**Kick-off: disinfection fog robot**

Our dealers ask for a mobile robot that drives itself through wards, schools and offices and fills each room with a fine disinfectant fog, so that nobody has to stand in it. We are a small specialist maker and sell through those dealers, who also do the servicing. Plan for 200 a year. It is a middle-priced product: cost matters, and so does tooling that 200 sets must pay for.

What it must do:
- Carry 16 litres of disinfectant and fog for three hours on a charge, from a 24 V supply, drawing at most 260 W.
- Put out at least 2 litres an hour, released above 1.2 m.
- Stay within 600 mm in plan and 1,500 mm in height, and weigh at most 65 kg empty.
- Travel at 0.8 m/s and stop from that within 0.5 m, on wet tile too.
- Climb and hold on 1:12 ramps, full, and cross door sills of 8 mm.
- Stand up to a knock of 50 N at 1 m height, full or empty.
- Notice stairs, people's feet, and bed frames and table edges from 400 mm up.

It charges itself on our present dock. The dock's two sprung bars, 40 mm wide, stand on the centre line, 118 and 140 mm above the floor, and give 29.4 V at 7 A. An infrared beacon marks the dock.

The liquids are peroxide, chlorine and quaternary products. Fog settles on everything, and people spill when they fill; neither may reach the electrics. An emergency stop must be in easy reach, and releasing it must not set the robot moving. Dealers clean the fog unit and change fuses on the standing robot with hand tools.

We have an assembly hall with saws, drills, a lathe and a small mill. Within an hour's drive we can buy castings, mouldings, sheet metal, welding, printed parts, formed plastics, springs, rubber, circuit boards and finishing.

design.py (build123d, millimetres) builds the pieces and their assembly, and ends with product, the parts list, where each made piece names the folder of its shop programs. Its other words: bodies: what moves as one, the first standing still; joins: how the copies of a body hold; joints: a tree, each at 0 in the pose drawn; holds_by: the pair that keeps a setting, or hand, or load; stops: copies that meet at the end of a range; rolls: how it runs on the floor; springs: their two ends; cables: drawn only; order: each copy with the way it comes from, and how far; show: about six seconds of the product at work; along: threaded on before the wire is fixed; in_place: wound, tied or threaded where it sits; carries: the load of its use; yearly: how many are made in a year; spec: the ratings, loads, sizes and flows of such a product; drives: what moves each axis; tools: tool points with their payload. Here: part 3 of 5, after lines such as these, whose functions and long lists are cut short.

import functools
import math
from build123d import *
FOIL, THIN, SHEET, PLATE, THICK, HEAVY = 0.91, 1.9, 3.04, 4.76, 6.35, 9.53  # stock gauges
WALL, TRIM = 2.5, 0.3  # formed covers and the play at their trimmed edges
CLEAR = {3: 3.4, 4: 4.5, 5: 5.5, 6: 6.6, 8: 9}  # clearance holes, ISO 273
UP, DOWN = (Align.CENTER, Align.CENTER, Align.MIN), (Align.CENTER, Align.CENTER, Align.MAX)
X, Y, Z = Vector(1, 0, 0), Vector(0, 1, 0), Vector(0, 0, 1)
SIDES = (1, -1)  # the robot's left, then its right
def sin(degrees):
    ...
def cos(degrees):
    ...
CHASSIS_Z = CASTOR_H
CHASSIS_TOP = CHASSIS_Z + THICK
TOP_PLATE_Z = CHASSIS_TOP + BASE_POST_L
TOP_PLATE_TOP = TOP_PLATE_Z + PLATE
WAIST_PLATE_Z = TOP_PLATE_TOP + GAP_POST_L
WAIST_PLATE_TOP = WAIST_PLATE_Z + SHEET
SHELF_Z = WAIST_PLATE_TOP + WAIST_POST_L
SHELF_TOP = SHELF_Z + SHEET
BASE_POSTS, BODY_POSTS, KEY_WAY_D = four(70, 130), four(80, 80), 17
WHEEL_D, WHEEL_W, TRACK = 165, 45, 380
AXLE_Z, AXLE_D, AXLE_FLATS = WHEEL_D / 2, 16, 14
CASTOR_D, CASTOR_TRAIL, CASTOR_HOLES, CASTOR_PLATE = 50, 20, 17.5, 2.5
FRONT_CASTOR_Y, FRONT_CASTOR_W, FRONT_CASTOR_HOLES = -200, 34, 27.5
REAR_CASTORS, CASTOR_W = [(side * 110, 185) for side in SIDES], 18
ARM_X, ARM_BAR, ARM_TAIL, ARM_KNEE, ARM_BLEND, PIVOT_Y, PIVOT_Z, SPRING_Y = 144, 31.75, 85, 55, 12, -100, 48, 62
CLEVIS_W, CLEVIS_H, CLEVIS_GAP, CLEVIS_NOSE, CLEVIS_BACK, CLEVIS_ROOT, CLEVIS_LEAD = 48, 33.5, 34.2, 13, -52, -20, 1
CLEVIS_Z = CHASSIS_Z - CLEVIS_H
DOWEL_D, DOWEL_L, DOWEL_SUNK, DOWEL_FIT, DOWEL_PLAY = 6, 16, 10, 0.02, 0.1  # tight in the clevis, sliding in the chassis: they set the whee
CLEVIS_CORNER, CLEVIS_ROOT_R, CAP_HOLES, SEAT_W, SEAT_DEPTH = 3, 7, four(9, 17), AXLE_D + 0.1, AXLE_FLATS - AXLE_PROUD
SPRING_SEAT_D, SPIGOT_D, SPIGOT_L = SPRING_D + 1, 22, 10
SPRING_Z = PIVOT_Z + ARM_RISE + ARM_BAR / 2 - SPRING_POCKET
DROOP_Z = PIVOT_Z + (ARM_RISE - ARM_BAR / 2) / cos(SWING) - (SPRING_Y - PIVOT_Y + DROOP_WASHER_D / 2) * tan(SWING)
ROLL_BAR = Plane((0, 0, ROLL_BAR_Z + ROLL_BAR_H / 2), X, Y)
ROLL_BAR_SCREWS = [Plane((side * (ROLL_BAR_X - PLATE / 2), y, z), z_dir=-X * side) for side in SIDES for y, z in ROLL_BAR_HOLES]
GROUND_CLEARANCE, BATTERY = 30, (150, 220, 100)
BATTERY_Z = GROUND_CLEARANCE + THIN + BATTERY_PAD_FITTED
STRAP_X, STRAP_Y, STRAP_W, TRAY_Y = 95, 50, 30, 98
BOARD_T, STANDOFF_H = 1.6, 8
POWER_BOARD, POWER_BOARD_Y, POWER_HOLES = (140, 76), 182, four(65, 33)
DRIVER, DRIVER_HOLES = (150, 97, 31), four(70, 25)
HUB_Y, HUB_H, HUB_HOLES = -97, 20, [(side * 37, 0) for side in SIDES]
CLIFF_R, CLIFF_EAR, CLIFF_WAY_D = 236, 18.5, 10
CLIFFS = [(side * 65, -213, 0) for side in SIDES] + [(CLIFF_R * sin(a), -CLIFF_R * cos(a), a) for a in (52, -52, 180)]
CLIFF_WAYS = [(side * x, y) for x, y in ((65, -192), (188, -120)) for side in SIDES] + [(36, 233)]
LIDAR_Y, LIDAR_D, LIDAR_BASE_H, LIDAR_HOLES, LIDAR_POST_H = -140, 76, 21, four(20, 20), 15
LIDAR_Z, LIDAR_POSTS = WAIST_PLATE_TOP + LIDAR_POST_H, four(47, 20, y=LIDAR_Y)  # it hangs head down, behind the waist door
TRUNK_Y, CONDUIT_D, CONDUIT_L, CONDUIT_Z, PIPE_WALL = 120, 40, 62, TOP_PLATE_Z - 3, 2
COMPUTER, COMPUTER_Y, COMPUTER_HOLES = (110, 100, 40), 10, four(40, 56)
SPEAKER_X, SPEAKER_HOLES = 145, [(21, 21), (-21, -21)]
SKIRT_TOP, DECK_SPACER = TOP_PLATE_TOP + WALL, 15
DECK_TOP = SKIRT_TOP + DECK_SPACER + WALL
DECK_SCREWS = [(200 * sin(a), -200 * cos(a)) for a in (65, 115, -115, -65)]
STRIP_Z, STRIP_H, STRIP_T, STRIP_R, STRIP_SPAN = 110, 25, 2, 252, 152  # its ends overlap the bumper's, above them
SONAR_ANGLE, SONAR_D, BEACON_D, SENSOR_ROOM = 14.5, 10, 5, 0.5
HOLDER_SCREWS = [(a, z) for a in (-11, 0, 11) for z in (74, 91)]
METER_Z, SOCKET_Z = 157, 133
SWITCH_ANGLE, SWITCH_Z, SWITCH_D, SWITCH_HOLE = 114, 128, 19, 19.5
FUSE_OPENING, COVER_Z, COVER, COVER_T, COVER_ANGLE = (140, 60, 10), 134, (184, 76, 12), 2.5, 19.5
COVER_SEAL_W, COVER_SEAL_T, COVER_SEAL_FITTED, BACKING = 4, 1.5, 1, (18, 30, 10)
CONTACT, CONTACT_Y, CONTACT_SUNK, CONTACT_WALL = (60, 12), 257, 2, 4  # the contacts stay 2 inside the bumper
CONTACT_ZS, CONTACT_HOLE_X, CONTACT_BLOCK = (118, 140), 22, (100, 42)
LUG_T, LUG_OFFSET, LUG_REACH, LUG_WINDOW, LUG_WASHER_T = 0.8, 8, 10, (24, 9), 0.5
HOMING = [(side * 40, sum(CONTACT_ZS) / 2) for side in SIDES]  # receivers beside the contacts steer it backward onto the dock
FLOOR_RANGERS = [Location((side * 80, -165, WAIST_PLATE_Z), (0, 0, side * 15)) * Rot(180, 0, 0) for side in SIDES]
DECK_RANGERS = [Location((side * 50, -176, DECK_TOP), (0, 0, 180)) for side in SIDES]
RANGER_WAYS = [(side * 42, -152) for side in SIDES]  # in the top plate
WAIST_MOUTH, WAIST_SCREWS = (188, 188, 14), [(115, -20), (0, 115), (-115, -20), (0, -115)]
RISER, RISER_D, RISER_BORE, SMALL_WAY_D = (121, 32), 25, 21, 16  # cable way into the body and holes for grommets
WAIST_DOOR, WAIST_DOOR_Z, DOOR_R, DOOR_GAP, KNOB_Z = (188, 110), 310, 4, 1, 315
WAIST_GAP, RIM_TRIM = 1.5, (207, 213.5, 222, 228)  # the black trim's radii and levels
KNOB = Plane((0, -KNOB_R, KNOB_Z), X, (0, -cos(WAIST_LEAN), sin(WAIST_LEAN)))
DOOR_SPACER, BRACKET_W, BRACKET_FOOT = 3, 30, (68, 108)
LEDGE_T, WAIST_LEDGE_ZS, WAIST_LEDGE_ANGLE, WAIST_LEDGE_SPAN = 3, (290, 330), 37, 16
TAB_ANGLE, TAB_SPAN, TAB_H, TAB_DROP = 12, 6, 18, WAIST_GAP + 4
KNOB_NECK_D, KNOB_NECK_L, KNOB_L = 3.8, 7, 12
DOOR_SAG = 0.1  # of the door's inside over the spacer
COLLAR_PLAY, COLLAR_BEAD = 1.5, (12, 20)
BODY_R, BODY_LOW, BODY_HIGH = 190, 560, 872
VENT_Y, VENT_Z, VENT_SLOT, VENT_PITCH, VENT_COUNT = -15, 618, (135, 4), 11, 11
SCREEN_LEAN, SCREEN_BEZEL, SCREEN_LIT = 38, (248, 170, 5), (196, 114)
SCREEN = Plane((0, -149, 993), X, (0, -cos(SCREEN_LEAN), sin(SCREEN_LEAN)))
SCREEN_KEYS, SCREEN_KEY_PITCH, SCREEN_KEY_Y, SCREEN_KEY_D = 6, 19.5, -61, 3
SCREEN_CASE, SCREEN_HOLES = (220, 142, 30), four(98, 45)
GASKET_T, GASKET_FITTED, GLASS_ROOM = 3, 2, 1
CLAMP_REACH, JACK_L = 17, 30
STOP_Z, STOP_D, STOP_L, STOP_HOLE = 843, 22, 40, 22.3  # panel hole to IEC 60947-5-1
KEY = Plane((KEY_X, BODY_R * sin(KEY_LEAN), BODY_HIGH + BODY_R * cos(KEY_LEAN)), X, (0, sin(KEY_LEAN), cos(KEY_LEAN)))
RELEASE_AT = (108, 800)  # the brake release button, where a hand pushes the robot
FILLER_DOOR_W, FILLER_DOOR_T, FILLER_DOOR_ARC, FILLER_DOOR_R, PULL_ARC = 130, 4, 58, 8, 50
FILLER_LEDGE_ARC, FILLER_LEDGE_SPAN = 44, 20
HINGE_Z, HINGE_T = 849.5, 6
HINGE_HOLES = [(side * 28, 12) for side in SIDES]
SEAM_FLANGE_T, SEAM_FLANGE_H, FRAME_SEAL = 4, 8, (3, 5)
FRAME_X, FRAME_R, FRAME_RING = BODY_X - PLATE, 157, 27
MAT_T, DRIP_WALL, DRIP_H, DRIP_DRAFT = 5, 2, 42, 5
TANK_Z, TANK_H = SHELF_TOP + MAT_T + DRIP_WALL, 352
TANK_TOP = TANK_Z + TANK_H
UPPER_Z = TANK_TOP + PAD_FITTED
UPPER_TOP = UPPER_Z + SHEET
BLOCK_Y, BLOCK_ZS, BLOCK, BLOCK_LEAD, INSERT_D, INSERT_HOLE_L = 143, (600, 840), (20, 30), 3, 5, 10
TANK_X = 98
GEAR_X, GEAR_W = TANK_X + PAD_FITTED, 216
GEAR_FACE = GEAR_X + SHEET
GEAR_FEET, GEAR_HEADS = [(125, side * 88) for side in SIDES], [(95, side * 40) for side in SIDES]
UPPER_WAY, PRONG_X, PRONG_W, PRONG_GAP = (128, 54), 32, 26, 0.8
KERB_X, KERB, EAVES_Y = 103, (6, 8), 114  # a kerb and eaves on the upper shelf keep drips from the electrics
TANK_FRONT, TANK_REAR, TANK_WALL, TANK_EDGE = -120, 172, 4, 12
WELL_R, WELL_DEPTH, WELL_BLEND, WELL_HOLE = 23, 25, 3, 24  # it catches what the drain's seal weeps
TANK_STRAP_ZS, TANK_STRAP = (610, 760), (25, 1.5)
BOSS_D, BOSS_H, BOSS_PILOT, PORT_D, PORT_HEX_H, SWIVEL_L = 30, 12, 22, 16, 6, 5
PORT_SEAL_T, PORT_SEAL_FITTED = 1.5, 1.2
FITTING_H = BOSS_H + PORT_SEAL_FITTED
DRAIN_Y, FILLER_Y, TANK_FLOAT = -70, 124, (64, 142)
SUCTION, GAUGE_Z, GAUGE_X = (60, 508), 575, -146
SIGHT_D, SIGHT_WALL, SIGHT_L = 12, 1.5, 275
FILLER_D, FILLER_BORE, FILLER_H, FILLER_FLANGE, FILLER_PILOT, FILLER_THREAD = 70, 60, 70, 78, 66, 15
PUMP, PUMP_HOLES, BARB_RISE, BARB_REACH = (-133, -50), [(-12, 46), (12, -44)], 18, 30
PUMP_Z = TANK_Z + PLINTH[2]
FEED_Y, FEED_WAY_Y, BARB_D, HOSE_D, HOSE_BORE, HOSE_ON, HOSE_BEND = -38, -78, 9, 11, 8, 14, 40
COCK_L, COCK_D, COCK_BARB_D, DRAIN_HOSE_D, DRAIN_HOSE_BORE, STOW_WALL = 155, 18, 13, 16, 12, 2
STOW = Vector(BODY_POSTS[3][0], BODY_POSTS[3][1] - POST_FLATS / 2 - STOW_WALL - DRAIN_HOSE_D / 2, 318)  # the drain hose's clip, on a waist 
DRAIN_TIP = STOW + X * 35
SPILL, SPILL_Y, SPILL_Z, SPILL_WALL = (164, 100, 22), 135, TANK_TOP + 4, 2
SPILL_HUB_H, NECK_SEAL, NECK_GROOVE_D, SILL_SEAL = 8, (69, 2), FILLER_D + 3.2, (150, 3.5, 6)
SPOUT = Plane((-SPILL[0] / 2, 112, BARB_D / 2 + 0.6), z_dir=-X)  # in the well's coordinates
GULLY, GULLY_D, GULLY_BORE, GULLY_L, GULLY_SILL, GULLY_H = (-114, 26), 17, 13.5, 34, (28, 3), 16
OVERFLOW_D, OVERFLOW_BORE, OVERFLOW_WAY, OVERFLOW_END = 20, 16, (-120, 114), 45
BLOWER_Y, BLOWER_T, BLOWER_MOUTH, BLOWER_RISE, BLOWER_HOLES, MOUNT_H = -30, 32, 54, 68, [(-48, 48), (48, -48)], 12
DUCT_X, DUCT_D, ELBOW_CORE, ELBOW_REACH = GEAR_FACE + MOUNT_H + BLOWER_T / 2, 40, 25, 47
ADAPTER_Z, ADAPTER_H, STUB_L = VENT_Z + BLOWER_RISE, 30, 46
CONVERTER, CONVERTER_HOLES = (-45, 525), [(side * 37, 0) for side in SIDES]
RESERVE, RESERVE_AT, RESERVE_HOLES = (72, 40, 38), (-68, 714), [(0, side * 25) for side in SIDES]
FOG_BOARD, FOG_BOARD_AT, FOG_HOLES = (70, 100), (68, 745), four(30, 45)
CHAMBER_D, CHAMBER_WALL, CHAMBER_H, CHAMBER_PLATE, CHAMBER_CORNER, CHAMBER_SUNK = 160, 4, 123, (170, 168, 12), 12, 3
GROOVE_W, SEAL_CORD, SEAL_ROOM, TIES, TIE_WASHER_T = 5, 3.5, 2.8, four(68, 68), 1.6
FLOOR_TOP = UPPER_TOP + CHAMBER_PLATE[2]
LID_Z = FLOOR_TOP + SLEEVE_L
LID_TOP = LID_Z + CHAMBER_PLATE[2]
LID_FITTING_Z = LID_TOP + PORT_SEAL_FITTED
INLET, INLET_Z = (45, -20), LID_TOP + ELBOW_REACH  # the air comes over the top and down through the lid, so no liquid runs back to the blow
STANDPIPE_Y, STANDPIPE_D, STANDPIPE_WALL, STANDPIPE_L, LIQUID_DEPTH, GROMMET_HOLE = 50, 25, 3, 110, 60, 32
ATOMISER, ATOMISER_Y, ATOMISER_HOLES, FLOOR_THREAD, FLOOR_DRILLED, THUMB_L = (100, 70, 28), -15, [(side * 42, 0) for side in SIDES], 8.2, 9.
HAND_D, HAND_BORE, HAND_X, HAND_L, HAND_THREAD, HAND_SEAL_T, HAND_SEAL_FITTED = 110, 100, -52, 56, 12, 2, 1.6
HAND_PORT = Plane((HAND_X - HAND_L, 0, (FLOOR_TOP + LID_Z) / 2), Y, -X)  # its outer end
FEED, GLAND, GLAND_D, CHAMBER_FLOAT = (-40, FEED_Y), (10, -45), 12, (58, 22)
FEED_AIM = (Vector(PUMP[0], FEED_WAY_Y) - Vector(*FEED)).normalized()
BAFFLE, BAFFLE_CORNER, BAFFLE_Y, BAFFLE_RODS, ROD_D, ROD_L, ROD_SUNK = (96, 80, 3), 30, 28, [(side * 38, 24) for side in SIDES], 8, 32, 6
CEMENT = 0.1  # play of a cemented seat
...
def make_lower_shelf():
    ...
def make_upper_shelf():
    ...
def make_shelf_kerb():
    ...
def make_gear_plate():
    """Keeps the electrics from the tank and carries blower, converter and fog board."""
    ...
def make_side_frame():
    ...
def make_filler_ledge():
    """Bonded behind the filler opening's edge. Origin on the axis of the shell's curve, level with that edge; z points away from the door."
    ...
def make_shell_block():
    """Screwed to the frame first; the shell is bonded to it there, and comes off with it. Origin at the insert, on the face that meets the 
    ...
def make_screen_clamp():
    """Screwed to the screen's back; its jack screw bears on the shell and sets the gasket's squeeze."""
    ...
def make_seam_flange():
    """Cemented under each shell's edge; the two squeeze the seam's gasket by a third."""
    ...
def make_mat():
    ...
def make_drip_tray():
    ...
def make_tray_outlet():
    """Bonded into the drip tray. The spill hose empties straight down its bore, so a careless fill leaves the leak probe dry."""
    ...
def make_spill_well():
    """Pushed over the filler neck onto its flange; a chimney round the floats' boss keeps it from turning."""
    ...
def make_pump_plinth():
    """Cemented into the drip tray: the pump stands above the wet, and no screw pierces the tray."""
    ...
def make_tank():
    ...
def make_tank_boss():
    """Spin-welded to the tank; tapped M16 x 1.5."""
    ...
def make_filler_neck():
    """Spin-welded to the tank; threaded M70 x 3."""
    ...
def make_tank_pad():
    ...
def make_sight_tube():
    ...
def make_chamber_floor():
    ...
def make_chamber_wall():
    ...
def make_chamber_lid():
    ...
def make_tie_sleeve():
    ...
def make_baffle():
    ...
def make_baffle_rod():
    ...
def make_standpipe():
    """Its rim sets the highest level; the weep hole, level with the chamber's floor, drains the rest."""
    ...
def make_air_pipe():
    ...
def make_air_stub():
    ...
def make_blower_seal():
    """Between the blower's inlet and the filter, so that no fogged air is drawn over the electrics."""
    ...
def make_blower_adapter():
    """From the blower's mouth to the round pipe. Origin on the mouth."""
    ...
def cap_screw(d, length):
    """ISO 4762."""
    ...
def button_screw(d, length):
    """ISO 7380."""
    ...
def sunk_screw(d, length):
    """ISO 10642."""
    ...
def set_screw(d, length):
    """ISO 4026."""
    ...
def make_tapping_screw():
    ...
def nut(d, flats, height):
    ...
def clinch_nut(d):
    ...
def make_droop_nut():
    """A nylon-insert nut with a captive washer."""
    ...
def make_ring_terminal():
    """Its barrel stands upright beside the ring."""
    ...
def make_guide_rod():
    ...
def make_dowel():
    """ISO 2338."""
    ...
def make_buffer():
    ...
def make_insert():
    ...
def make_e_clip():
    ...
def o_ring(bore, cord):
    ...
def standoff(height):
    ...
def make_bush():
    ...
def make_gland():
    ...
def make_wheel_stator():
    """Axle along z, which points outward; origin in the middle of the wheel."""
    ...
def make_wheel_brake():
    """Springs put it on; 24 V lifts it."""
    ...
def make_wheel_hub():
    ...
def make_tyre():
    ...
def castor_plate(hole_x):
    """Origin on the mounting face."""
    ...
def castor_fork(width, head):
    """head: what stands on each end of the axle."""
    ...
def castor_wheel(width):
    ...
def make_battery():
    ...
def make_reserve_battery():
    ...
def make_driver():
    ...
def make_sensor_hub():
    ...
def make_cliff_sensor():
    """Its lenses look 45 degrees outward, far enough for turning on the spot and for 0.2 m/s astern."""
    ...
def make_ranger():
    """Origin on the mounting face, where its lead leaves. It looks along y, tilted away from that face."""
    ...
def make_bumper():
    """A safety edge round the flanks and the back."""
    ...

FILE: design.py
def make_strip_switch():
    """Behind the front strip; its foam tape takes up the skirt's lean."""
    with BuildPart() as part:
        add(strip_layer(STRIP_R - 2 * STRIP_T, 2 * STRIP_T))
        add(skirt_body(), mode=Mode.SUBTRACT)
    return part.part


def make_lidar_base():
    with BuildPart() as part:
        revolve(profile((0, 0), (LIDAR_D / 2, 0), (LIDAR_D / 2, LIDAR_BASE_H), (10, LIDAR_BASE_H), (10, LIDAR_BASE_H + 6), (13, LIDAR_BASE_H + 6), (13, LIDAR_BASE_H + 9), (0, LIDAR_BASE_H + 9)), Axis.Z)
        holes(3, LIDAR_HOLES, Plane.XY.offset(7), 7)
    return part.part


def make_lidar_head():
    with BuildPart() as part:
        revolve(profile((10.05, 0.6), (35, 0.6), (35, 20, 3), (0, 20), (0, 9.1), (13.1, 9.1), (13.1, 5.9), (10.05, 5.9)), Axis.Z)
        holes(10, [(-12, 10.5), (12, 10.5)], Plane.XZ.offset(35), 8)
    return part.part


def make_computer():
    length, width, height = COMPUTER
    with BuildPart() as part:
        slab(length, width + 24, 4, 2)
        slab(length, width, 4, height)
        with Locations((0, 0, height)):
            with GridLocations(9, 0, 11, 1):
                Box(5, width, 14, mode=Mode.SUBTRACT)
        holes(CLEAR[3], COMPUTER_HOLES)
    return part.part


def make_speaker():
    with BuildPart() as part:
        slab(52, 52, 5, 2)
        revolve(profile((0, 2), (24, 2), (14, 12), (16, 12), (16, 22), (0, 22)), Axis.Z)
        Cone(21, 8, 8, align=UP, mode=Mode.SUBTRACT)
        holes(CLEAR[3], SPEAKER_HOLES)
    return part.part


def make_meter_case():
    with BuildPart() as part:
        extrude(outline([(-27, -13), (27, -13), (32, 0), (27, 13), (-27, 13), (-32, 0)]), 3)
        Cylinder(SWITCH_D / 2, 14, align=DOWN)
        slab(42, 14, 1, 1, (0, 0, 2), mode=Mode.SUBTRACT)
    return part.part


def make_meter_display():
    with BuildPart() as part:
        slab(42, 14, 1, 1, (0, 0, 2))
    return part.part


def make_charge_socket():
    """With its rubber cap and tether."""
    with BuildPart() as part:
        revolve(profile((0, -14), (6, -14), (6, 0), (8, 0), (8, 7, 2), (0, 7)), Axis.Z)
        slab(30, 6, 2.5, 2, (-20, 0, 0))
    return part.part


def push_switch():
    with BuildPart() as part:
        revolve(profile((0, -20), (8, -20), (8, -12), (SWITCH_D / 2, -12), (SWITCH_D / 2, 0), (12, 0), (12, 3), (8, 4), (8, 6, 1), (0, 6)), Axis.Z)
    return part.part


def make_knob():
    with BuildPart() as part:
        revolve(profile((0, -KNOB_L), (2.5, -KNOB_L), (2.5, -KNOB_NECK_L), (KNOB_NECK_D / 2, -KNOB_NECK_L), (KNOB_NECK_D / 2, 0),
                        (8, 0), (8, 5, 1.5), (3.5, 6), (4, 24, 2), (0, 24)), Axis.Z)
    return part.part


def make_rim_trim():
    """A rubber channel on the waist's cut edge."""
    inner, outer, low, high = RIM_TRIM
    with BuildPart() as part:
        revolve(profile((inner, low, 2), (outer, low, 2), (outer, high, 1), (inner, high)), Axis.Z)
        add(waist_skin(), mode=Mode.SUBTRACT)
    return part.part


def make_frame_seal():
    """On a side frame's edge, from the seam flange down to the level of the curve's axis."""
    width, height = FRAME_SEAL
    start = math.degrees((GASKET_FITTED / 2 + SEAM_FLANGE_T) / FRAME_R)
    with BuildPart() as part:
        revolve(profile((FRAME_R, -width / 2), (FRAME_R + height, -width / 2), (FRAME_R + height, width / 2), (FRAME_R, width / 2)), Axis.Z, 90 - start)
    return part.part


def make_sill_seal():
    """Closes the gap between the spill well and the shell under the filler opening."""
    with BuildPart() as part:
        Box(*SILL_SEAL, align=(Align.CENTER, Align.MIN, Align.MAX))
    return part.part


def make_door_pull():
    with BuildPart() as part:
        revolve(profile((0, 0), (5, 0), (5, 7), (8, 8), (8, 12, 2), (0, 12)), Axis.Z)
        holes(4, [(0, 0)], Plane.XY.offset(8), 8)
    return part.part


def make_screen():
    length, width, thickness = SCREEN_BEZEL
    with BuildPart() as part:
        slab(length, width, 4, thickness)
        slab(SCREEN_CASE[0], SCREEN_CASE[1], 6, SCREEN_CASE[2], (0, 0, -SCREEN_CASE[2]))
        slab(SCREEN_LIT[0] + 2 * GLASS_ROOM, SCREEN_LIT[1] + 2 * GLASS_ROOM, 1, 1, (0, 0, thickness - 1), mode=Mode.SUBTRACT)
        with Locations((0, SCREEN_KEY_Y, thickness)):
            with GridLocations(SCREEN_KEY_PITCH, 0, SCREEN_KEYS, 1):
                Cylinder(SCREEN_KEY_D / 2, 0.6, align=UP)
        holes(4, SCREEN_HOLES, Plane.XY.offset(8 - SCREEN_CASE[2]), 8)
    return part.part


def make_screen_glass():
    with BuildPart() as part:
        slab(*SCREEN_LIT, 1, 1, (0, 0, SCREEN_BEZEL[2] - 1))
    return part.part


def make_stop_button():
    with BuildPart() as part:
        revolve(profile((0, -STOP_L), (10, -STOP_L), (10, -12), (STOP_D / 2, -12), (STOP_D / 2, 0), (14, 0), (14, 4), (9, 4), (9, 9), (15, 9), (15, 16, 4), (0, 18)), Axis.Z)
    return part.part


def make_key_switch():
    with BuildPart() as part:
        revolve(profile((0, -28), (8, -28), (8, -12), (SWITCH_D / 2, -12), (SWITCH_D / 2, 0), (12, 0), (12, 3), (9, 5), (0, 5)), Axis.Z)
        Box(2, 6, 24, mode=Mode.SUBTRACT)
    return part.part


def make_key():
    with BuildPart() as part:
        extrude(Plane.YZ * outline([(-3, -12), (3, -12), (3, 6), (7, 8), (7, 20, 5), (-7, 20, 5), (-7, 8), (-3, 6)]), 1, both=True)
        holes(4, [(0, 15)], Plane.YZ)
    return part.part


def hinge_leaf(side):
    """The door's (1) or the shell's (-1) leaf. Origin on the pin; the leaves butt when the door is shut."""
    middle = 40
    with BuildPart() as part:
        with Locations((0, -HINGE_T / 2, side * 10)):
            Box(80, HINGE_T, 20)
        if side > 0:
            Cylinder(3.2, 80, rotation=(0, 90, 0), mode=Mode.SUBTRACT)
            Cylinder(3.3, middle - 0.2, rotation=(0, 90, 0))
            holes(3.1, [(0, 0)], Plane.YZ)
        else:
            Cylinder(3, 80, rotation=(0, 90, 0))
            Cylinder(3.5, middle, rotation=(0, 90, 0), mode=Mode.SUBTRACT)
            Cylinder(1.5, 80, rotation=(0, 90, 0))
        holes(4, [(x, side * z) for x, z in HINGE_HOLES], Plane.XZ)
    return part.part


def port():
    """The M16 x 1.5 spigot and hexagon of a fitting, in the part that is being built."""
    Cylinder(PORT_D / 2, 12, align=DOWN)
    hexagon(22, 0, PORT_HEX_H)


@functools.cache
def swivel_stud():
    """It is tightened on its washer at any angle; the elbow then turns on it, sealed inside, to wherever it must point."""
    top = PORT_HEX_H + SWIVEL_L
    with BuildPart() as part:
        port()
        revolve(profile((0, PORT_HEX_H), (5.5, PORT_HEX_H), (5.5, top - 2), (6.2, top - 2), (6.2, top), (0, top)), Axis.Z)
        Hole(3.5)
    return part.part

def make_elbow_barb():
    with BuildPart() as part:
        revolve(profile((3.5, PORT_HEX_H), (8, PORT_HEX_H), (8, BARB_RISE + 7), (0, BARB_RISE + 7), (0, BARB_RISE), (3.5, BARB_RISE)), Axis.Z)
        with Locations(facing((0, 0, BARB_RISE), X)):
            Cylinder(BARB_D / 2, BARB_REACH, align=UP)
            Cylinder(3, BARB_REACH, align=UP, mode=Mode.SUBTRACT)
        holes(7, [(0, 0)], Plane.XY.offset(BARB_RISE + 4), 40)
        add(swivel_stud(), mode=Mode.SUBTRACT)
    return part.part


def make_gauge_elbow():
    rise = -GAUGE_X - TANK_X - FITTING_H
    with BuildPart() as part:
        with Locations((0, 0, PORT_HEX_H)):
            Cylinder(9, rise + 9 - PORT_HEX_H, align=UP)
        with Locations(facing((0, 0, rise), X)):
            Cylinder(8.5, 24, align=UP)
            Cylinder(4, 24, align=UP, mode=Mode.SUBTRACT)
        holes(SIGHT_D + CEMENT, [(0, rise)], Plane.YZ.offset(24), 14)
        holes(9, [(0, 0)], Plane.XY.offset(rise + 5), 60)
        add(swivel_stud(), mode=Mode.SUBTRACT)
    return part.part


def make_drain_cock():
    r = COCK_D / 2
    with BuildPart() as part:
        port()
        revolve(profile((0, PORT_HEX_H), (r, PORT_HEX_H), (r, 98), (r - 2, 98), (r - 2, 100), (r, 100), (r, 132), (COCK_BARB_D / 2, 132),
                        (COCK_BARB_D / 2, COCK_L), (0, COCK_L)), Axis.Z)
        holes(10, [(0, 0)], Plane.XY.offset(110), 130)
        holes(10, [(0, 0)], Plane.XY.offset(COCK_L), 40)
    return part.part


def hose(outer, bore, bend, *corners):
    with BuildPart() as part:
        with BuildLine():
            FilletPolyline(*corners, radius=bend)
        with BuildSketch(Plane(corners[0], z_dir=Vector(corners[1]) - corners[0])):
            Circle(outer / 2)
            Circle(bore / 2, mode=Mode.SUBTRACT)
        sweep()
    return part.part


def spill_ends():
    """Where the hoses end, each facing along its hose: spill well, top of the tray's outlet, its foot."""
    return [Plane(SPOUT.origin + Z * SPILL_Z - X, z_dir=-X), Plane((*GULLY, TANK_Z + GULLY_H + 1)), Plane((*GULLY, TANK_Z - GULLY_L + HOSE_ON), z_dir=-Z)]


def make_spill_hose():
    high, low = (end.origin for end in spill_ends()[:2])
    x = high.X - HOSE_ON - HOSE_BEND + 8
    return hose(HOSE_D, HOSE_BORE, HOSE_BEND - 10, high, (x, high.Y, high.Z), (x, high.Y, 770), (*GULLY, 640), low)


def make_overflow_hose():
    return hose(OVERFLOW_D, OVERFLOW_BORE, 3 * OVERFLOW_D, spill_ends()[2].origin, (*GULLY, 390), (*OVERFLOW_WAY, 260), (*OVERFLOW_WAY, OVERFLOW_END))


def drain_end():
    """Where the drain hose begins, on the cock's barb."""
    return Plane((0, DRAIN_Y, TANK_Z - FITTING_H - COCK_L + HOSE_ON), z_dir=-Z)


def make_drain_hose():
    """As it is stowed, with its plugged end behind the waist door. Led out, it hangs to the floor beside the skirt."""
    level = LIDAR_Z + DRAIN_HOSE_D
    return hose(DRAIN_HOSE_D, DRAIN_HOSE_BORE, HOSE_BEND - 5,
                drain_end().origin, (0, DRAIN_Y, level), (-122, -124, level), (-160, 8, level + 5), (-112, 8, 330), STOW - X * 32, DRAIN_TIP)


def make_drain_plug():
    with BuildPart() as part:
        revolve(profile((0, -HOSE_ON), (DRAIN_HOSE_BORE / 2, -HOSE_ON), (COCK_BARB_D / 2, 2 - HOSE_ON), (COCK_BARB_D / 2, 0), (9, 0), (9, 8, 2), (0, 8)), Axis.Z)
    return part.part


def make_stowing_clip():
    """Along x, open to the front."""
    r = DRAIN_HOSE_D / 2
    with BuildPart() as part:
        with BuildSketch(Plane.YZ):
            Circle(r + STOW_WALL)
            Rectangle(r + STOW_WALL, DRAIN_HOSE_D, align=(Align.MIN, Align.CENTER))
            Circle(r, mode=Mode.SUBTRACT)
            Rectangle(DRAIN_HOSE_D, DRAIN_HOSE_BORE, align=(Align.MAX, Align.CENTER), mode=Mode.SUBTRACT)
        extrude(amount=5, both=True)
    return part.part


def make_breather():
    """Origin on the sight tube's end."""
    with BuildPart() as part:
        revolve(profile((SIGHT_D / 2 - 0.4, -10), (8, -10), (8, 4, 2), (0, 4), (0, 0), (SIGHT_D / 2 - 0.4, 0)), Axis.Z)
    return part.part


def float_stem(length, floats):
    with BuildPart() as part:
        port()
        Cylinder(4, length, align=DOWN)
        with Locations(*[(0, 0, -depth) for depth in floats]):
            Cylinder(7, 14)
    return part.part


def make_filler_cap():
    """Origin on the strainer's rim."""
    with BuildPart() as part:
        revolve(profile((0, 0), (FILLER_D / 2, 0), (FILLER_D / 2, -14), (38, -14), (38, 5, 2), (0, 5)), Axis.Z)
        with Locations(*[(side * 19, 0, 5) for side in SIDES]):
            Box(30, 8, 12, align=UP)
    return part.part


def make_strainer():
    with BuildPart() as part:
        revolve(profile((0, -60), (25, -60), (29.5, 0), (32.5, 0), (32.5, 1.5), (28, 1.5), (23.6, -58.5), (0, -58.5)), Axis.Z)
        with GridLocations(6, 0, 6, 1):
            Box(2, 28, 130, mode=Mode.SUBTRACT)
    return part.part


@functools.cache
def grommet(hole, bore, wall):
    bore, neck = bore / 2, hole / 2
    with BuildPart() as part:
        revolve(profile((bore, 3), (neck + 3, 3), (neck + 3, 0), (neck, 0), (neck, -wall), (neck + 1, -wall), (neck, -wall - 3), (bore, -wall - 3)), Axis.Z)
    return part.part


def make_tank_strap():
    """Round the tank and the gear plate."""
    width, thickness = TANK_STRAP
    plan = [(-TANK_X, TANK_FRONT, TANK_EDGE), (TANK_X - 4, TANK_FRONT, 8), (GEAR_FACE, -GEAR_W / 2 - 0.5, 0.5), (GEAR_FACE, GEAR_W / 2 + 0.5, 0.5),
            (TANK_X - 1.9, TANK_REAR, TANK_EDGE), (-TANK_X, TANK_REAR, TANK_EDGE)]
    with BuildPart() as part:
        extrude(outline(plan, -thickness), width / 2, both=True)
        slab(30, 6, 1, width + 4, (0, TANK_FRONT - 3.5, -width / 2 - 2))  # buckle
        extrude(outline(plan), width, both=True, mode=Mode.SUBTRACT)
    return part.part


def pump_ports():
    """Tips of the inlet and the outlet, in the pump's coordinates."""
    return (-TANK_X - FITTING_H - BARB_RISE - PUMP[0], 56, SUCTION[1] - PUMP_Z), (0, FEED_Y - PUMP[1], 76)


def make_pump():
    inlet, outlet = pump_ports()
    with BuildPart() as part:
        slab(44, 104, 5, 4)
        slab(44, 36, 4, 58, (0, 20, 0))
        slab(16, 30, 2, 20, (0, -18, 0))
        with Locations(facing((0, 2, 32), -Y)):
            Cylinder(16, 40, align=UP)
        with Locations(facing(inlet, Y), facing(outlet, Z)):
            Cylinder(BARB_D / 2, 20, align=DOWN)
            Cylinder(3, 18, align=DOWN, mode=Mode.SUBTRACT)
        holes(CLEAR[3], PUMP_HOLES)
    return part.part


def hose_ends():
    """Where the hoses end, each facing along its hose: tank, pump inlet, pump outlet, chamber lid."""
    inlet, outlet = (Vector(*PUMP, PUMP_Z) + Vector(tip) for tip in pump_ports())
    return [Plane((inlet.X, SUCTION[0] - BARB_REACH + HOSE_ON, inlet.Z), z_dir=-Y), Plane(inlet - Y * HOSE_ON, z_dir=Y),
            Plane(outlet - Z * HOSE_ON, z_dir=Z), Plane(Vector(*FEED, LID_FITTING_Z + BARB_RISE) + FEED_AIM * (BARB_REACH - HOSE_ON), z_dir=FEED_AIM)]


def make_feed_hose():
    """It keeps clear of the chamber's hand port."""
    low, high = (end.origin for end in hose_ends()[2:])
    return hose(HOSE_D, HOSE_BORE, HOSE_BEND, low, (low.X, FEED_Y, 640), (low.X, FEED_WAY_Y, 760), (low.X, FEED_WAY_Y, high.Z), high)


def make_leak_probe():
    with BuildPart() as part:
        slab(26, 8, 2, 5)
    return part.part


def make_atomiser():
    length, width, height = ATOMISER
    with BuildPart() as part:
        slab(length, width, 8, height)
        holes(20, [(x, y) for x in (-30, 0, 30) for y in (-16, 16)], Plane.XY.offset(height), 5)
        holes(CLEAR[4], ATOMISER_HOLES)
    return part.part


def make_thumb_screw():
    """DIN 464."""
    with BuildPart() as part:
        revolve(profile((0, -THUMB_L), (2, -THUMB_L), (2, 0), (4, 0), (4, 6), (8, 6), (8, 9.5), (0, 9.5)), Axis.Z)
    return part.part


def make_hand_port():
    """Origin on its outer end."""
    with BuildPart() as part:
        Cylinder(HAND_D / 2, HAND_L, align=DOWN)
        Hole(HAND_BORE / 2)
    return part.part


def make_port_cap():
    """Origin on the face that presses the gasket."""
    r = HAND_D / 2
    with BuildPart() as part:
        revolve(profile((0, 0), (r, 0), (r, -HAND_THREAD), (r + 5, -HAND_THREAD), (r + 5, 4, 2), (0, 4)), Axis.Z)
        slab(80, 8, 3, 12, (0, 0, 4))
    return part.part


def make_blower_case():
    """Inlet toward z, mouth toward y."""
    with BuildPart() as part:
        for turn in BLOWER_HOLES:
            slab(40, 13, 6, 4, plane=Plane(Vector(*turn) * 0.8, Vector(*turn), Z))
        for wall, mode in ((0, Mode.ADD), (2, Mode.SUBTRACT)):
            with BuildSketch(Plane.XY.offset(wall)):
                Circle(-BLOWER_Y + BLOWER_MOUTH / 2 - wall)
                with Locations((-BLOWER_Y, BLOWER_RISE / 2)):
                    Rectangle(BLOWER_MOUTH - 2 * wall, BLOWER_RISE)
            extrude(amount=BLOWER_T - 2 * wall, mode=mode)
        holes(76, [(0, 0)], Plane.XY.offset(BLOWER_T), 3)
        revolve(profile((0, 2), (6, 2), (6, 10), (9, 10), (9, 14), (0, 14)), Axis.Z)
        holes(CLEAR[4], BLOWER_HOLES)
    return part.part


def make_blower_rotor():
    with BuildPart() as part:
        revolve(profile((6.05, 4), (45, 4), (45, 6), (22, 6), (20, 22), (0, 22), (0, 14.1), (9.1, 14.1), (9.1, 9.9), (6.05, 9.9)), Axis.Z)
        with Locations((0, 0, 6)):
            with PolarLocations(39, 18):
                Box(11, 1.2, 21, align=UP, rotation=(0, 0, 25))
    return part.part


def make_rubber_mount():
    with BuildPart() as part:
        Cylinder(6, MOUNT_H, align=UP)
        Cylinder(2, 5, align=DOWN)
        holes(4, [(0, 0)], Plane.XY.offset(MOUNT_H), 6)
    return part.part


def make_converter():
    with BuildPart() as part:
        slab(84, 60, 4, 3)
        slab(62, 60, 3, 32)
        with Locations((0, 0, 32)):
            with GridLocations(8, 0, 6, 1):
                Box(4, 60, 16, mode=Mode.SUBTRACT)
        holes(CLEAR[3], CONVERTER_HOLES)
    return part.part


def make_air_elbow():
    """Sockets toward -x and -z."""
    centre = Vector(-ELBOW_CORE, 0, -ELBOW_CORE)
    with BuildPart() as part:
        bend = Face(Wire.make_circle(DUCT_D / 2 + 3, Plane.YZ.offset(-ELBOW_CORE)), [Wire.make_circle(DUCT_D / 2 - PIPE_WALL, Plane.YZ.offset(-ELBOW_CORE))])
        revolve(bend, Axis(centre, Y), 90)
        with Locations(*[facing(way * ELBOW_CORE, way) for way in (-X, -Z)]):
            add(tube(DUCT_D + 6, DUCT_D + CEMENT, ELBOW_REACH - ELBOW_CORE))
    return part.part


# ---------------------------------------------------------------- places


def upright(places, z, x=0, y=0):
    return [Location((x + u, y + v, z)) for u, v in places]


def hanging(places, z, x=0, y=0):
    """Upside down."""
    return [Location((x + u, y + v, z), (180, 0, 0)) for u, v in places]


def under(plane, depth):
    """On the inner side of a wall, facing in."""
    return plane.location * Location((0, 0, -depth), (180, 0, 0))


def on_gear(y, z, lift=0):
    return Plane.YZ.location * Pos(y, z, GEAR_FACE + lift)


WHEELS = [Plane((side * TRACK / 2, 0, AXLE_Z), Y * side, X * side).location for side in SIDES]
PIVOTS = [(side * ARM_X, PIVOT_Y) for side in SIDES]
BATTERY_FACES = [face for side in SIDES for face in (Plane((side * BATTERY[0] / 2, 0, BATTERY_Z + 14), Y, X * side), Plane((0, side * BATTERY[1] / 2, CHASSIS_Z), X, Y * side))]
CAP_Z = AXLE_Z - AXLE_FLATS / 2
FLANKS = [Location((side * FRAME_X, 0, 0), (0, 0, 90 - side * 90)) for side in SIDES]
BLOCKS = [(side, end, z) for end in (-1, 1) for side in SIDES for z in BLOCK_ZS]
PORTS = [Pos(0, 0, TANK_Z) * plane.location for plane in tank_ports()]
FITTINGS = [place * Pos(0, 0, FITTING_H) for place in PORTS]
PORT_SEALS = [place * Pos(0, 0, BOSS_H) for place in PORTS] + upright([FEED, CHAMBER_FLOAT], LID_TOP)
BRACKET = Location((0, 0, 0), (0, 0, -90))
FRAME_NUTS = [piece * under(plane, SHEET) for piece, planes in ((Pos(0, 0, SHELF_Z), SHELF_NUTS), (Pos(0, 0, UPPER_Z), LUG_NUTS), (BRACKET, [KNOB_NUT])) for plane in planes]
FILLER_LEDGES = [Plane((side * (FILLER_DOOR_W / 2 + DOOR_GAP), 0, BODY_HIGH), (0, cos(FILLER_LEDGE_ARC), sin(FILLER_LEDGE_ARC)), X * side).location for side in SIDES]
HOSE_ENDS, SPILL_ENDS = hose_ends(), spill_ends()
SEAM_FLANGES = [Plane((0, end * GASKET_FITTED / 2, BODY_HIGH - CEMENT), -X * end, Y * end).location for end in (-1, 1)]
FRAME_SEALS = [Plane((side * (FRAME_X + FRAME_SEAL[0] / 2), 0, BODY_HIGH), Y * end, X * end).location for side in SIDES for end in (-1, 1)]
BLOWER = on_gear(BLOWER_Y, VENT_Z, MOUNT_H)
HINGE = Location((0, BODY_R + HINGE_T, HINGE_Z))
METER, CHARGE = on_skirt(0, METER_Z), on_skirt(0, SOCKET_Z)
MAIN, RESET = (on_skirt(side * SWITCH_ANGLE, SWITCH_Z) for side in SIDES)
RELEASE = on_rear(*RELEASE_AT)
RECEIVERS = [on_strip(0)] + [on_rear(x, z, CONTACT_Y) for x, z in HOMING]
CLIFF_PLACES = [Location((x, y, CHASSIS_Z), (0, 0, a)) * Rot(180, 0, 0) for x, y, a in CLIFFS]
BARBS = [FITTINGS[1], Plane((*FEED, LID_FITTING_Z), FEED_AIM, Z).location]
DUCT_WAY = (Vector(DUCT_X, 0) - Vector(*INLET)).normalized()
ELBOWS = [Plane((*INLET, INLET_Z), -DUCT_WAY, Z).location, Plane((DUCT_X, 0, INLET_Z), DUCT_WAY, Z).location]
STOP = Plane((0, -BODY_R, STOP_Z), X, -Y)
DISPLAY = SCREEN.offset(GASKET_FITTED)
CLAMPS = [DISPLAY.location * Location((x, y, -SCREEN_CASE[2]), (180, 0, 0 if x > 0 else 180)) for x, y in SCREEN_HOLES]
JACK_TOP = GASKET_FITTED + WALL + JACK_L - SCREEN_CASE[2]
CONTACT_FACE = CONTACT_Y - CONTACT_SUNK + SHEET
CONTACT_SPOTS = [(side * CONTACT_HOLE_X, z) for z in CONTACT_ZS for side in SIDES]
LUG_Y = CONTACT_Y - CONTACT_SUNK
LUGS = [Plane((0, LUG_Y, z), -X, -Y) for z in CONTACT_ZS]  # on the contact's back, under a spring washer and a nut: no plastic lies in that grip
SOCKET_SAG, SWITCH_SAGS = 0.48, (0.7, 0.33, 0.7, 0.7, 0)  # a panel nut's corners meet the hollow side of the wall first
POWER_Z = CHASSIS_Z + STANDOFF_H
CHAMBER_STEM, TANK_STEM = 100, 305
CHAMBER_LEVELS = (73, 91)  # the pump stops 3 under the standpipe's rim, the atomiser 16 over its discs

if __name__ == "__main__":
    base_post, gap_post, waist_post, arm, clevis, pivot_pin = make_base_post(), make_gap_post(), make_waist_post(), make_arm(), make_clevis(), make_pivot_pin()
    axle_cap, spring, bush, e_clip, droop_nut, ring_terminal = make_axle_cap(), make_spring(), make_bush(), make_e_clip(), make_droop_nut(), make_ring_terminal()
    stator, hub, tyre, cliff_sensor, speaker = make_wheel_stator(), make_wheel_hub(), make_tyre(), make_cliff_sensor(), make_speaker()
    rear_plate, rear_fork, rear_wheel = castor_plate(CASTOR_HOLES), castor_fork(CASTOR_W, tube(10, 0, 1.2)), castor_wheel(CASTOR_W)
    battery_strap, tapping_screw, contact, tank_boss, tank_pad = make_battery_strap(), make_tapping_screw(), make_charging_contact(), make_tank_boss(), make_tank_pad()
    tank_strap, elbow_barb, rubber_mount, side_frame = make_tank_strap(), make_elbow_barb(), make_rubber_mount(), make_side_frame()
    shell_block, screen_clamp, door_tab, air_stub, air_elbow = make_shell_block(), make_screen_clamp(), make_door_tab(), make_air_stub(), make_air_elbow()
    guide_rod, dowel, buffer, brake, insert, baffle_rod = make_guide_rod(), make_dowel(), make_buffer(), make_wheel_brake(), make_insert(), make_baffle_rod()
    waist_ledge, filler_ledge, tie_sleeve, battery_strip = make_waist_ledge(), make_filler_ledge(), make_tie_sleeve(), make_battery_strip()
    jack_screw, ranger, backing = set_screw(4, JACK_L), make_ranger(), make_contact_backing()
    seam_flange, frame_seal, thumb_screw = make_seam_flange(), make_frame_seal(), make_thumb_screw()
    assembly = Compound(children=[
        Location((0, 0, CHASSIS_Z)) * make_chassis(),  # Chassis-1
        Location((0, FRONT_CASTOR_Y, CHASSIS_Z)) * castor_plate(FRONT_CASTOR_HOLES),  # Front castor plate-1
        Location((0, FRONT_CASTOR_Y, CHASSIS_Z)) * castor_fork(FRONT_CASTOR_W, nut(6, 10, 3.2)),  # Front castor fork-1
        facing((0, FRONT_CASTOR_Y - CASTOR_TRAIL, CASTOR_D / 2), X) * castor_wheel(FRONT_CASTOR_W),  # Front castor wheel-1
        *[place * rear_plate for place in upright(REAR_CASTORS, CHASSIS_Z)],  # Castor plate
        *[place * rear_fork for place in upright(REAR_CASTORS, CHASSIS_Z)],  # Castor fork
        *[facing((x, y - CASTOR_TRAIL, CASTOR_D / 2), X) * rear_wheel for x, y in REAR_CASTORS],  # Castor wheel
        *[place * button_screw(5, 8) for place in hanging(CASTOR_SCREWS, CHASSIS_Z - CASTOR_PLATE)],  # Castor screw
        *[place * cliff_sensor for place in CLIFF_PLACES],  # Cliff sensor
        *[place * cap_screw(3, 6) for place in hanging(CLIFF_SCREWS, CHASSIS_Z - 2)],  # Cliff screw
        *[place * grommet(CLIFF_WAY_D, 5, THICK) for place in upright(CLIFF_WAYS, CHASSIS_TOP)],  # Cable grommet
        *[place * base_post for place in upright(BASE_POSTS, CHASSIS_TOP)],  # Base post
        *[place * cap_screw(8, 20) for place in hanging(BASE_POSTS, CHASSIS_Z) + upright(BASE_POSTS, TOP_PLATE_TOP) + hanging(BODY_POSTS, TOP_PLATE_Z)],  # Post screw
        *[place * arm for place in upright(PIVOTS, PIVOT_Z)],  # Arm
        *[facing((x + side * ARM_BAR / 2, y, PIVOT_Z), X * side) * bush for x, y in PIVOTS for side in SIDES],  # Bush
        *[place * stator for place in WHEELS],  # Wheel stator
        *[place * brake for place in WHEELS],  # Wheel brake
        *[place * hub for place in WHEELS],  # Wheel hub
        *[place * tyre for place in WHEELS],  # Tyre
        *[Location((x, 0, CAP_Z - HEAVY)) * axle_cap for x, _ in PIVOTS],  # Axle cap
        *[place * cap_screw(6, 20) for x, _ in PIVOTS for place in hanging(CAP_HOLES, CAP_Z - HEAVY, x)],  # Axle screw
        *[place * clevis for place in upright(PIVOTS, CLEVIS_Z)],  # Clevis
        *[place * dowel for place in upright(DOWELS, CHASSIS_Z - DOWEL_SUNK)],  # Dowel
        *[facing((side * (ARM_X + CLEVIS_W / 2), PIVOT_Y, PIVOT_Z), -X * side) * pivot_pin for side in SIDES],  # Pivot pin
        *[Plane((side * (ARM_X - CLEVIS_W / 2 - 0.25), PIVOT_Y, PIVOT_Z), -Z, -X * side).location * e_clip for side in SIDES],  # E-clip
        *[place * cap_screw(6, 20) for place in upright(CLEVIS_SCREWS, CHASSIS_TOP)],  # Clevis screw
        ROLL_BAR.location * make_anti_roll_bar(),  # Anti-roll bar-1
        *[plane.location * cap_screw(6, 20) for plane in ROLL_BAR_SCREWS],  # Bar screw
        *[place * spring for place in upright(GUIDES, SPRING_Z)],  # Spring
        *[place * guide_rod for place in upright(GUIDES, TOP_PLATE_TOP + 9)],  # Guide rod
        *[place * nut(8, 13, 6.8) for place in upright(GUIDES, TOP_PLATE_TOP)],  # Guide nut
        *[place * tube(SPIGOT_D, 8, SPIGOT_L) for place in hanging(GUIDES, TOP_PLATE_Z)],  # Spring spigot
        *[place * buffer for place in upright(BUFFERS, TOP_PLATE_Z)],  # Buffer
        *[place * droop_nut for place in hanging(GUIDES, DROOP_Z)],  # Droop nut
        Location() * make_battery_tray(),  # Battery tray-1
        Location((0, 0, GROUND_CLEARANCE + THIN)) * make_battery_pad(),  # Battery pad-1
        Location((0, 0, BATTERY_Z)) * make_battery(),  # Battery-1
        *[plane.location * battery_strip for plane in BATTERY_FACES],  # Battery strip
        *[Location((0, side * STRAP_Y, 0)) * battery_strap for side in SIDES],  # Battery strap
        *[place * cap_screw(5, 8) for place in upright(STRAP_SCREWS, CHASSIS_TOP + THIN) + upright(GEAR_FEET, SHELF_TOP + SHEET)],  # Foot screw
        Location((0, POWER_BOARD_Y, CHASSIS_Z - SHEET)) * make_board_hatch(),  # Board hatch-1
        *[place * button_screw(5, 8) for place in hanging(TRAY_SCREWS, CHASSIS_Z - THIN) + hanging(HATCH_SCREWS, CHASSIS_Z - SHEET)],  # Hatch screw
        *[place * standoff(STANDOFF_H) for place in upright(POWER_HOLES, CHASSIS_Z, y=POWER_BOARD_Y) + [on_gear(*FOG_BOARD_AT) * Pos(*hole) for hole in FOG_HOLES]],  # Standoff
        Location((0, POWER_BOARD_Y, POWER_Z)) * make_power_board(),  # Power board-1
        on_gear(*FOG_BOARD_AT, STANDOFF_H) * make_fog_board(),  # Fog board-1
        *[place * cap_screw(3, 6) for place in upright(POWER_HOLES, POWER_Z + BOARD_T, y=POWER_BOARD_Y) + [on_gear(*FOG_BOARD_AT, STANDOFF_H + BOARD_T) * Pos(*hole) for hole in FOG_HOLES]],  # Board screw
        Location((0, HUB_Y, TOP_PLATE_Z), (180, 0, 0)) * make_sensor_hub(),  # Sensor hub-1
        *[place * cap_screw(3, 6) for place in hanging(HUB_HOLES, TOP_PLATE_Z - 2, y=HUB_Y)],  # Hub screw
        Location((0, 0, TOP_PLATE_Z)) * make_top_plate(),  # Top plate-1
        Location((0, 0, TOP_PLATE_Z), (180, 0, 0)) * make_driver(),  # Wheel driver-1
        *[place * cap_screw(4, 8) for place in hanging(DRIVER_HOLES, TOP_PLATE_Z - 3)],  # Driver screw
        *[place * gap_post for place in upright(BODY_POSTS, TOP_PLATE_TOP)],  # Gap post
        Location() * make_skirt(),  # Skirt-1
        Location() * make_front_strip(),  # Front strip-1
        Location() * make_strip_switch(),  # Strip switch-1
        Location() * make_bumper(),  # Bumper-1
        Location() * make_sensor_holder(),  # Sensor holder-1
        *[on_skirt(*spot).location * tapping_screw for spot in HOLDER_SCREWS],  # Holder screw
        *[under(on_strip(side * SONAR_ANGLE), 0) * tube(SONAR_D, 0, 16) for side in SIDES],  # Sonar
        *[under(plane, 0) * tube(BEACON_D, 0, 16) for plane in RECEIVERS],  # Dock receiver
        METER.location * make_meter_case(),  # Meter case-1
        METER.location * make_meter_display(),  # Meter display-1
        CHARGE.location * make_charge_socket(),  # Charge socket-1
        under(CHARGE, WALL + SOCKET_SAG) * nut(12, 18, 6),  # Socket nut-1
        MAIN.location * push_switch(),  # Main switch-1
        RESET.location * push_switch(),  # Reset button-1
        RELEASE.location * push_switch(),  # Release button-1
        *[under(plane, WALL + sag) * nut(SWITCH_D, 22, 3) for plane, sag in zip((MAIN, KEY, METER, RESET, RELEASE), SWITCH_SAGS)],  # Switch nut
        Location() * make_contact_block(),  # Contact block-1
        Location() * cover_seal(COVER_SEAL_W, COVER_SEAL_T),  # Cover seal-1
        *[Location((0, 0, 0), (0, 0, -side * COVER_ANGLE)) * backing for side in SIDES],  # Contact backing
        *[under(plane, WALL + BACKING[2]) * insert for plane in cover_screws()],  # Cover insert
        *[plane.offset(COVER_T).location * button_screw(4, 16) for plane in cover_screws()],  # Cover screw
        *[on_rear(0, z, CONTACT_Y - CONTACT_SUNK).location * contact for z in CONTACT_ZS],  # Charging contact
        *[on_rear(x, z, CONTACT_FACE).location * sunk_screw(3, 12) for x, z in CONTACT_SPOTS + [(0, z) for z in CONTACT_ZS]],  # Contact screw
        *[place * nut(3, 5.5, 2.4) for place in [under(on_rear(x, z, LUG_Y), CONTACT_WALL) for x, z in CONTACT_SPOTS] + [lug.offset(LUG_T + LUG_WASHER_T).location for lug in LUGS]],  # Contact nut
        *[lug.location * ring_terminal for lug in LUGS],  # Ring terminal
        *[lug.offset(LUG_T).location * tube(7, 3.2, LUG_WASHER_T) for lug in LUGS],  # Terminal washer
        *[place * tube(10, CLEAR[4], DECK_SPACER) for place in upright(DECK_SCREWS, SKIRT_TOP)],  # Deck spacer
        Location() * make_deck(),  # Deck-1
        *[place * button_screw(4, 25) for place in upright(DECK_SCREWS, DECK_TOP)],  # Deck screw
        Location((0, TRUNK_Y, CONDUIT_Z)) * make_conduit(),  # Conduit-1
        Location((0, 0, WAIST_PLATE_Z)) * make_waist_plate(),  # Waist plate-1
        *[place * waist_post for place in upright(BODY_POSTS, WAIST_PLATE_TOP)],  # Waist post
        *[place * ranger for place in FLOOR_RANGERS],  # Ranger
        *[place * ranger for place in DECK_RANGERS],  # Edge ranger

        *[place * Pos(0, 0, 2) * button_screw(3, 8) for place in FLOOR_RANGER_EARS + DECK_RANGER_EARS],  # Ranger screw
        *[under(Plane(place), WALL) * nut(3, 5.5, 2.4) for place in DECK_RANGER_EARS],  # Ranger nut
        *[place * grommet(CLIFF_WAY_D, 5, PLATE) for place in upright(RANGER_WAYS, TOP_PLATE_TOP)],  # Ranger grommet
        Location((0, COMPUTER_Y, WAIST_PLATE_TOP)) * make_computer(),  # Computer-1
        *[place * cap_screw(3, 6) for place in upright(COMPUTER_HOLES, WAIST_PLATE_TOP + 2, y=COMPUTER_Y)],  # Computer screw
        *[Location((side * SPEAKER_X, 0, WAIST_PLATE_TOP)) * speaker for side in SIDES],  # Speaker
        *[place * cap_screw(3, 6) for place in upright(SPEAKER_SCREWS, WAIST_PLATE_TOP + 2)],  # Speaker screw
        *[place * standoff(LIDAR_POST_H) for place in upright(LIDAR_POSTS, WAIST_PLATE_TOP)],  # Lidar post
        BRACKET * make_lidar_bracket(),  # Lidar bracket-1
        Location((0, LIDAR_Y, LIDAR_Z), (180, 0, 0)) * make_lidar_base(),  # Lidar base-1
        Location((0, LIDAR_Y, LIDAR_Z - LIDAR_BASE_H), (180, 0, 0)) * make_lidar_head(),  # Lidar head-1
        *[place * cap_screw(3, 8) for place in upright(LIDAR_HOLES, LIDAR_Z + SHEET, y=LIDAR_Y) + upright(LIDAR_POSTS, LIDAR_Z + SHEET)],  # Lidar screw
        under(KNOB, WALL + DOOR_SAG) * tube(12, 5, DOOR_SPACER),  # Door spacer-1
        Location() * make_waist(),  # Waist-1
        Location() * make_rim_trim(),  # Rim trim-1
        Location() * make_collar(),  # Collar-1
        Location() * neck_band(0, COLLAR_PLAY, *COLLAR_BEAD),  # Collar bead-1
        *[Location((0, 0, 0), (0, 0, side * WAIST_LEDGE_ANGLE)) * waist_ledge for side in SIDES],  # Waist ledge
        Location() * make_waist_door(),  # Waist door-1
        *[Location((0, 0, 0), (0, 0, side * TAB_ANGLE)) * door_tab for side in SIDES],  # Door tab
        KNOB.location * make_knob(),  # Knob-1
        Location((0, 0, SHELF_Z)) * make_lower_shelf(),  # Lower shelf-1
        *[place * clinch_nut(5) for place in FRAME_NUTS],  # Frame nut
        *[place * grommet(RISER_D, RISER_BORE, SHEET) for place in upright([RISER], SHELF_TOP) + upright([UPPER_WAY], UPPER_TOP)],  # Riser grommet
        *[place * button_screw(3, 6) for place in hanging(WAIST_SCREWS, SHELF_Z - WALL)],  # Waist screw
        *[place * button_screw(8, 20) for place in upright(BODY_POSTS, SHELF_TOP)],  # Shelf screw
        Location((0, 0, SHELF_TOP)) * make_mat(),  # Mat-1
        Location((0, 0, SHELF_TOP + MAT_T)) * make_drip_tray(),  # Drip tray-1
        Location((0, DRAIN_Y, TANK_Z - WELL_DEPTH)) * grommet(WELL_HOLE, COCK_D - 0.5, DRIP_WALL),  # Tray grommet-1
        Location((*GULLY, TANK_Z)) * make_tray_outlet(),  # Tray outlet-1
        Location() * make_overflow_hose(),  # Overflow hose-1
        SPILL_ENDS[2].location * Pos(0, 0, 3) * tube(OVERFLOW_D + 1.4, OVERFLOW_D, 7),  # Overflow clip-1
        Location((*OVERFLOW_WAY, CHASSIS_TOP)) * grommet(RISER_D, OVERFLOW_D - 0.5, THICK),  # Overflow grommet-1
        Location((*PUMP, TANK_Z)) * make_pump_plinth(),  # Pump plinth-1
        Location((0, 132, TANK_Z)) * make_leak_probe(),  # Leak probe-1
        Location((0, 0, TANK_Z)) * make_tank(),  # Tank-1
        *[place * tank_boss for place in PORTS],  # Tank boss
        Location((0, FILLER_Y, TANK_TOP)) * make_filler_neck(),  # Filler neck-1
        Location((0, 0, SPILL_Z)) * make_spill_well(),  # Spill well-1
        Location((0, FILLER_Y, SPILL_Z + SPILL_HUB_H / 2)) * o_ring(*NECK_SEAL),  # Neck seal-1
        Location((0, SPILL_Y + SPILL[1] / 2, SPILL_Z + SPILL[2])) * make_sill_seal(),  # Sill seal-1
        Location() * make_spill_hose(),  # Spill hose-1
        Location((0, FILLER_Y, TANK_TOP + FILLER_H)) * make_strainer(),  # Strainer-1
        Location((0, FILLER_Y, TANK_TOP + FILLER_H + 1.5)) * make_filler_cap(),  # Filler cap-1
        Location((0, STANDPIPE_Y, TANK_TOP)) * grommet(GROMMET_HOLE, STANDPIPE_D - 1, TANK_WALL),  # Grommet-1
        *[place * tube(22, PORT_D, PORT_SEAL_T) for place in PORT_SEALS],  # Port seal
        FITTINGS[0] * make_drain_cock(),  # Drain cock-1
        Location() * make_drain_hose(),  # Drain hose-1
        drain_end().location * Pos(0, 0, 3) * tube(DRAIN_HOSE_D + 1.4, DRAIN_HOSE_D, 7),  # Drain clip-1
        facing(DRAIN_TIP, X) * make_drain_plug(),  # Drain plug-1
        Location(STOW) * make_stowing_clip(),  # Stowing clip-1
        *[place * swivel_stud() for place in BARBS],  # Barb stud
        *[place * elbow_barb for place in BARBS],  # Elbow barb
        FITTINGS[2] * swivel_stud(),  # Gauge stud-1
        FITTINGS[2] * make_gauge_elbow(),  # Gauge elbow-1
        Location((GAUGE_X, 0, GAUGE_Z + 10)) * make_sight_tube(),  # Sight tube-1
        Location((GAUGE_X, 0, GAUGE_Z + 10 + SIGHT_L)) * make_breather(),  # Breather-1
        FITTINGS[3] * float_stem(TANK_STEM, (40, TANK_STEM - 14)),  # Tank floats-1
        *[place * tank_pad for place in hanging([(0, -80), (0, -10)], UPPER_Z) + [Plane((GEAR_X, 28, z), Y, -X).location for z in TANK_STRAP_ZS]],  # Tank pad
        *[Location((0, 0, z)) * tank_strap for z in TANK_STRAP_ZS],  # Tank strap
        Location((*PUMP, PUMP_Z)) * make_pump(),  # Pump-1
        *[place * cap_screw(3, 12) for place in upright(PUMP_HOLES, PUMP_Z + 4, *PUMP)],  # Pump screw
        HOSE_ENDS[0].location * tube(HOSE_D, HOSE_BORE, (HOSE_ENDS[0].origin - HOSE_ENDS[1].origin).length),  # Suction hose-1
        Location() * make_feed_hose(),  # Feed hose-1
        *[end.location * Pos(0, 0, 3) * tube(HOSE_D + 1.4, HOSE_D, 7) for end in HOSE_ENDS + SPILL_ENDS[:2]],  # Hose clip
        Location() * make_gear_plate(),  # Gear plate-1
        *[under(plane, SHEET) * clinch_nut(4) for plane in GEAR_NUTS],  # Gear plate nut
        *[on_gear(BLOWER_Y + y, VENT_Z + z) * rubber_mount for y, z in BLOWER_HOLES],  # Rubber mount
        BLOWER * make_blower_case(),  # Blower case-1
        BLOWER * make_blower_rotor(),  # Blower rotor-1
        *[BLOWER * Pos(*hole, 4) * cap_screw(4, 8) for hole in BLOWER_HOLES],  # Blower screw
        BLOWER * Pos(0, 0, BLOWER_T) * make_blower_seal(),  # Blower seal-1
        Location((DUCT_X, 0, ADAPTER_Z)) * make_blower_adapter(),  # Blower adapter-1
        Location((DUCT_X, 0, ADAPTER_Z + ADAPTER_H)) * make_air_pipe(),  # Air pipe-1
        on_gear(*CONVERTER) * make_converter(),  # Converter-1
        *[on_gear(*CONVERTER, 3) * Pos(*hole) * cap_screw(3, 6) for hole in CONVERTER_HOLES],  # Converter screw
        on_gear(*RESERVE_AT) * make_reserve_battery(),  # Reserve battery-1
        *[on_gear(*RESERVE_AT, 2) * Pos(*hole) * cap_screw(3, 6) for hole in RESERVE_HOLES],  # Reserve screw
        Location((0, 0, UPPER_Z)) * make_upper_shelf(),  # Upper shelf-1
        Location((KERB_X, 0, UPPER_TOP)) * make_shelf_kerb(),  # Shelf kerb-1
        *[Pos(0, 0, UPPER_Z) * under(plane, SHEET) * clinch_nut(6) for plane in TIE_NUTS],  # Tie nut
        *[place * grommet(SMALL_WAY_D, 10, SHEET) for place in upright([(PUMP[0], FEED_WAY_Y), (GAUGE_X, 0)], UPPER_TOP)],  # Hose grommet
        *[place * button_screw(4, 8) for place in upright(GEAR_HEADS, UPPER_TOP)],  # Gear plate screw
        Location((0, 0, UPPER_TOP)) * make_chamber_floor(),  # Chamber floor-1
        Location((0, 0, FLOOR_TOP - CHAMBER_SUNK)) * make_chamber_wall(),  # Chamber wall-1
        Location((0, STANDPIPE_Y, FLOOR_TOP + LIQUID_DEPTH - STANDPIPE_L)) * make_standpipe(),  # Standpipe-1
        *[ELBOWS[0] * facing(way * ELBOW_CORE, way) * air_stub for way in (-Z, -X)],  # Air stub
        *[place * air_elbow for place in ELBOWS],  # Air elbow
        Location((0, ATOMISER_Y, FLOOR_TOP)) * make_atomiser(),  # Atomiser-1
        *[place * thumb_screw for place in upright(ATOMISER_HOLES, FLOOR_TOP + ATOMISER[2], y=ATOMISER_Y)],  # Atomiser screw
        HAND_PORT.location * make_hand_port(),  # Hand port-1
        HAND_PORT.location * tube(HAND_D - 1, HAND_BORE, HAND_SEAL_T),  # Port gasket-1
        HAND_PORT.offset(HAND_SEAL_FITTED).location * make_port_cap(),  # Port cap-1
        Location((0, 0, LID_Z + CHAMBER_SUNK + SEAL_ROOM / 2)) * o_ring(CHAMBER_D - CHAMBER_WALL - SEAL_CORD, SEAL_CORD),  # Lid seal-1
        Location((0, 0, LID_Z)) * make_chamber_lid(),  # Chamber lid-1
        *[place * baffle_rod for place in upright(BAFFLE_RODS, LID_Z + ROD_SUNK - ROD_L)],  # Baffle rod
        Location((0, 0, LID_Z + ROD_SUNK - ROD_L)) * make_baffle(),  # Baffle-1
        Location((*CHAMBER_FLOAT, LID_FITTING_Z)) * float_stem(CHAMBER_STEM, CHAMBER_LEVELS),  # Chamber floats-1
        Location((*GLAND, LID_TOP)) * make_gland(),  # Gland-1
        *[place * tie_sleeve for place in upright(TIES, FLOOR_TOP)],  # Tie sleeve
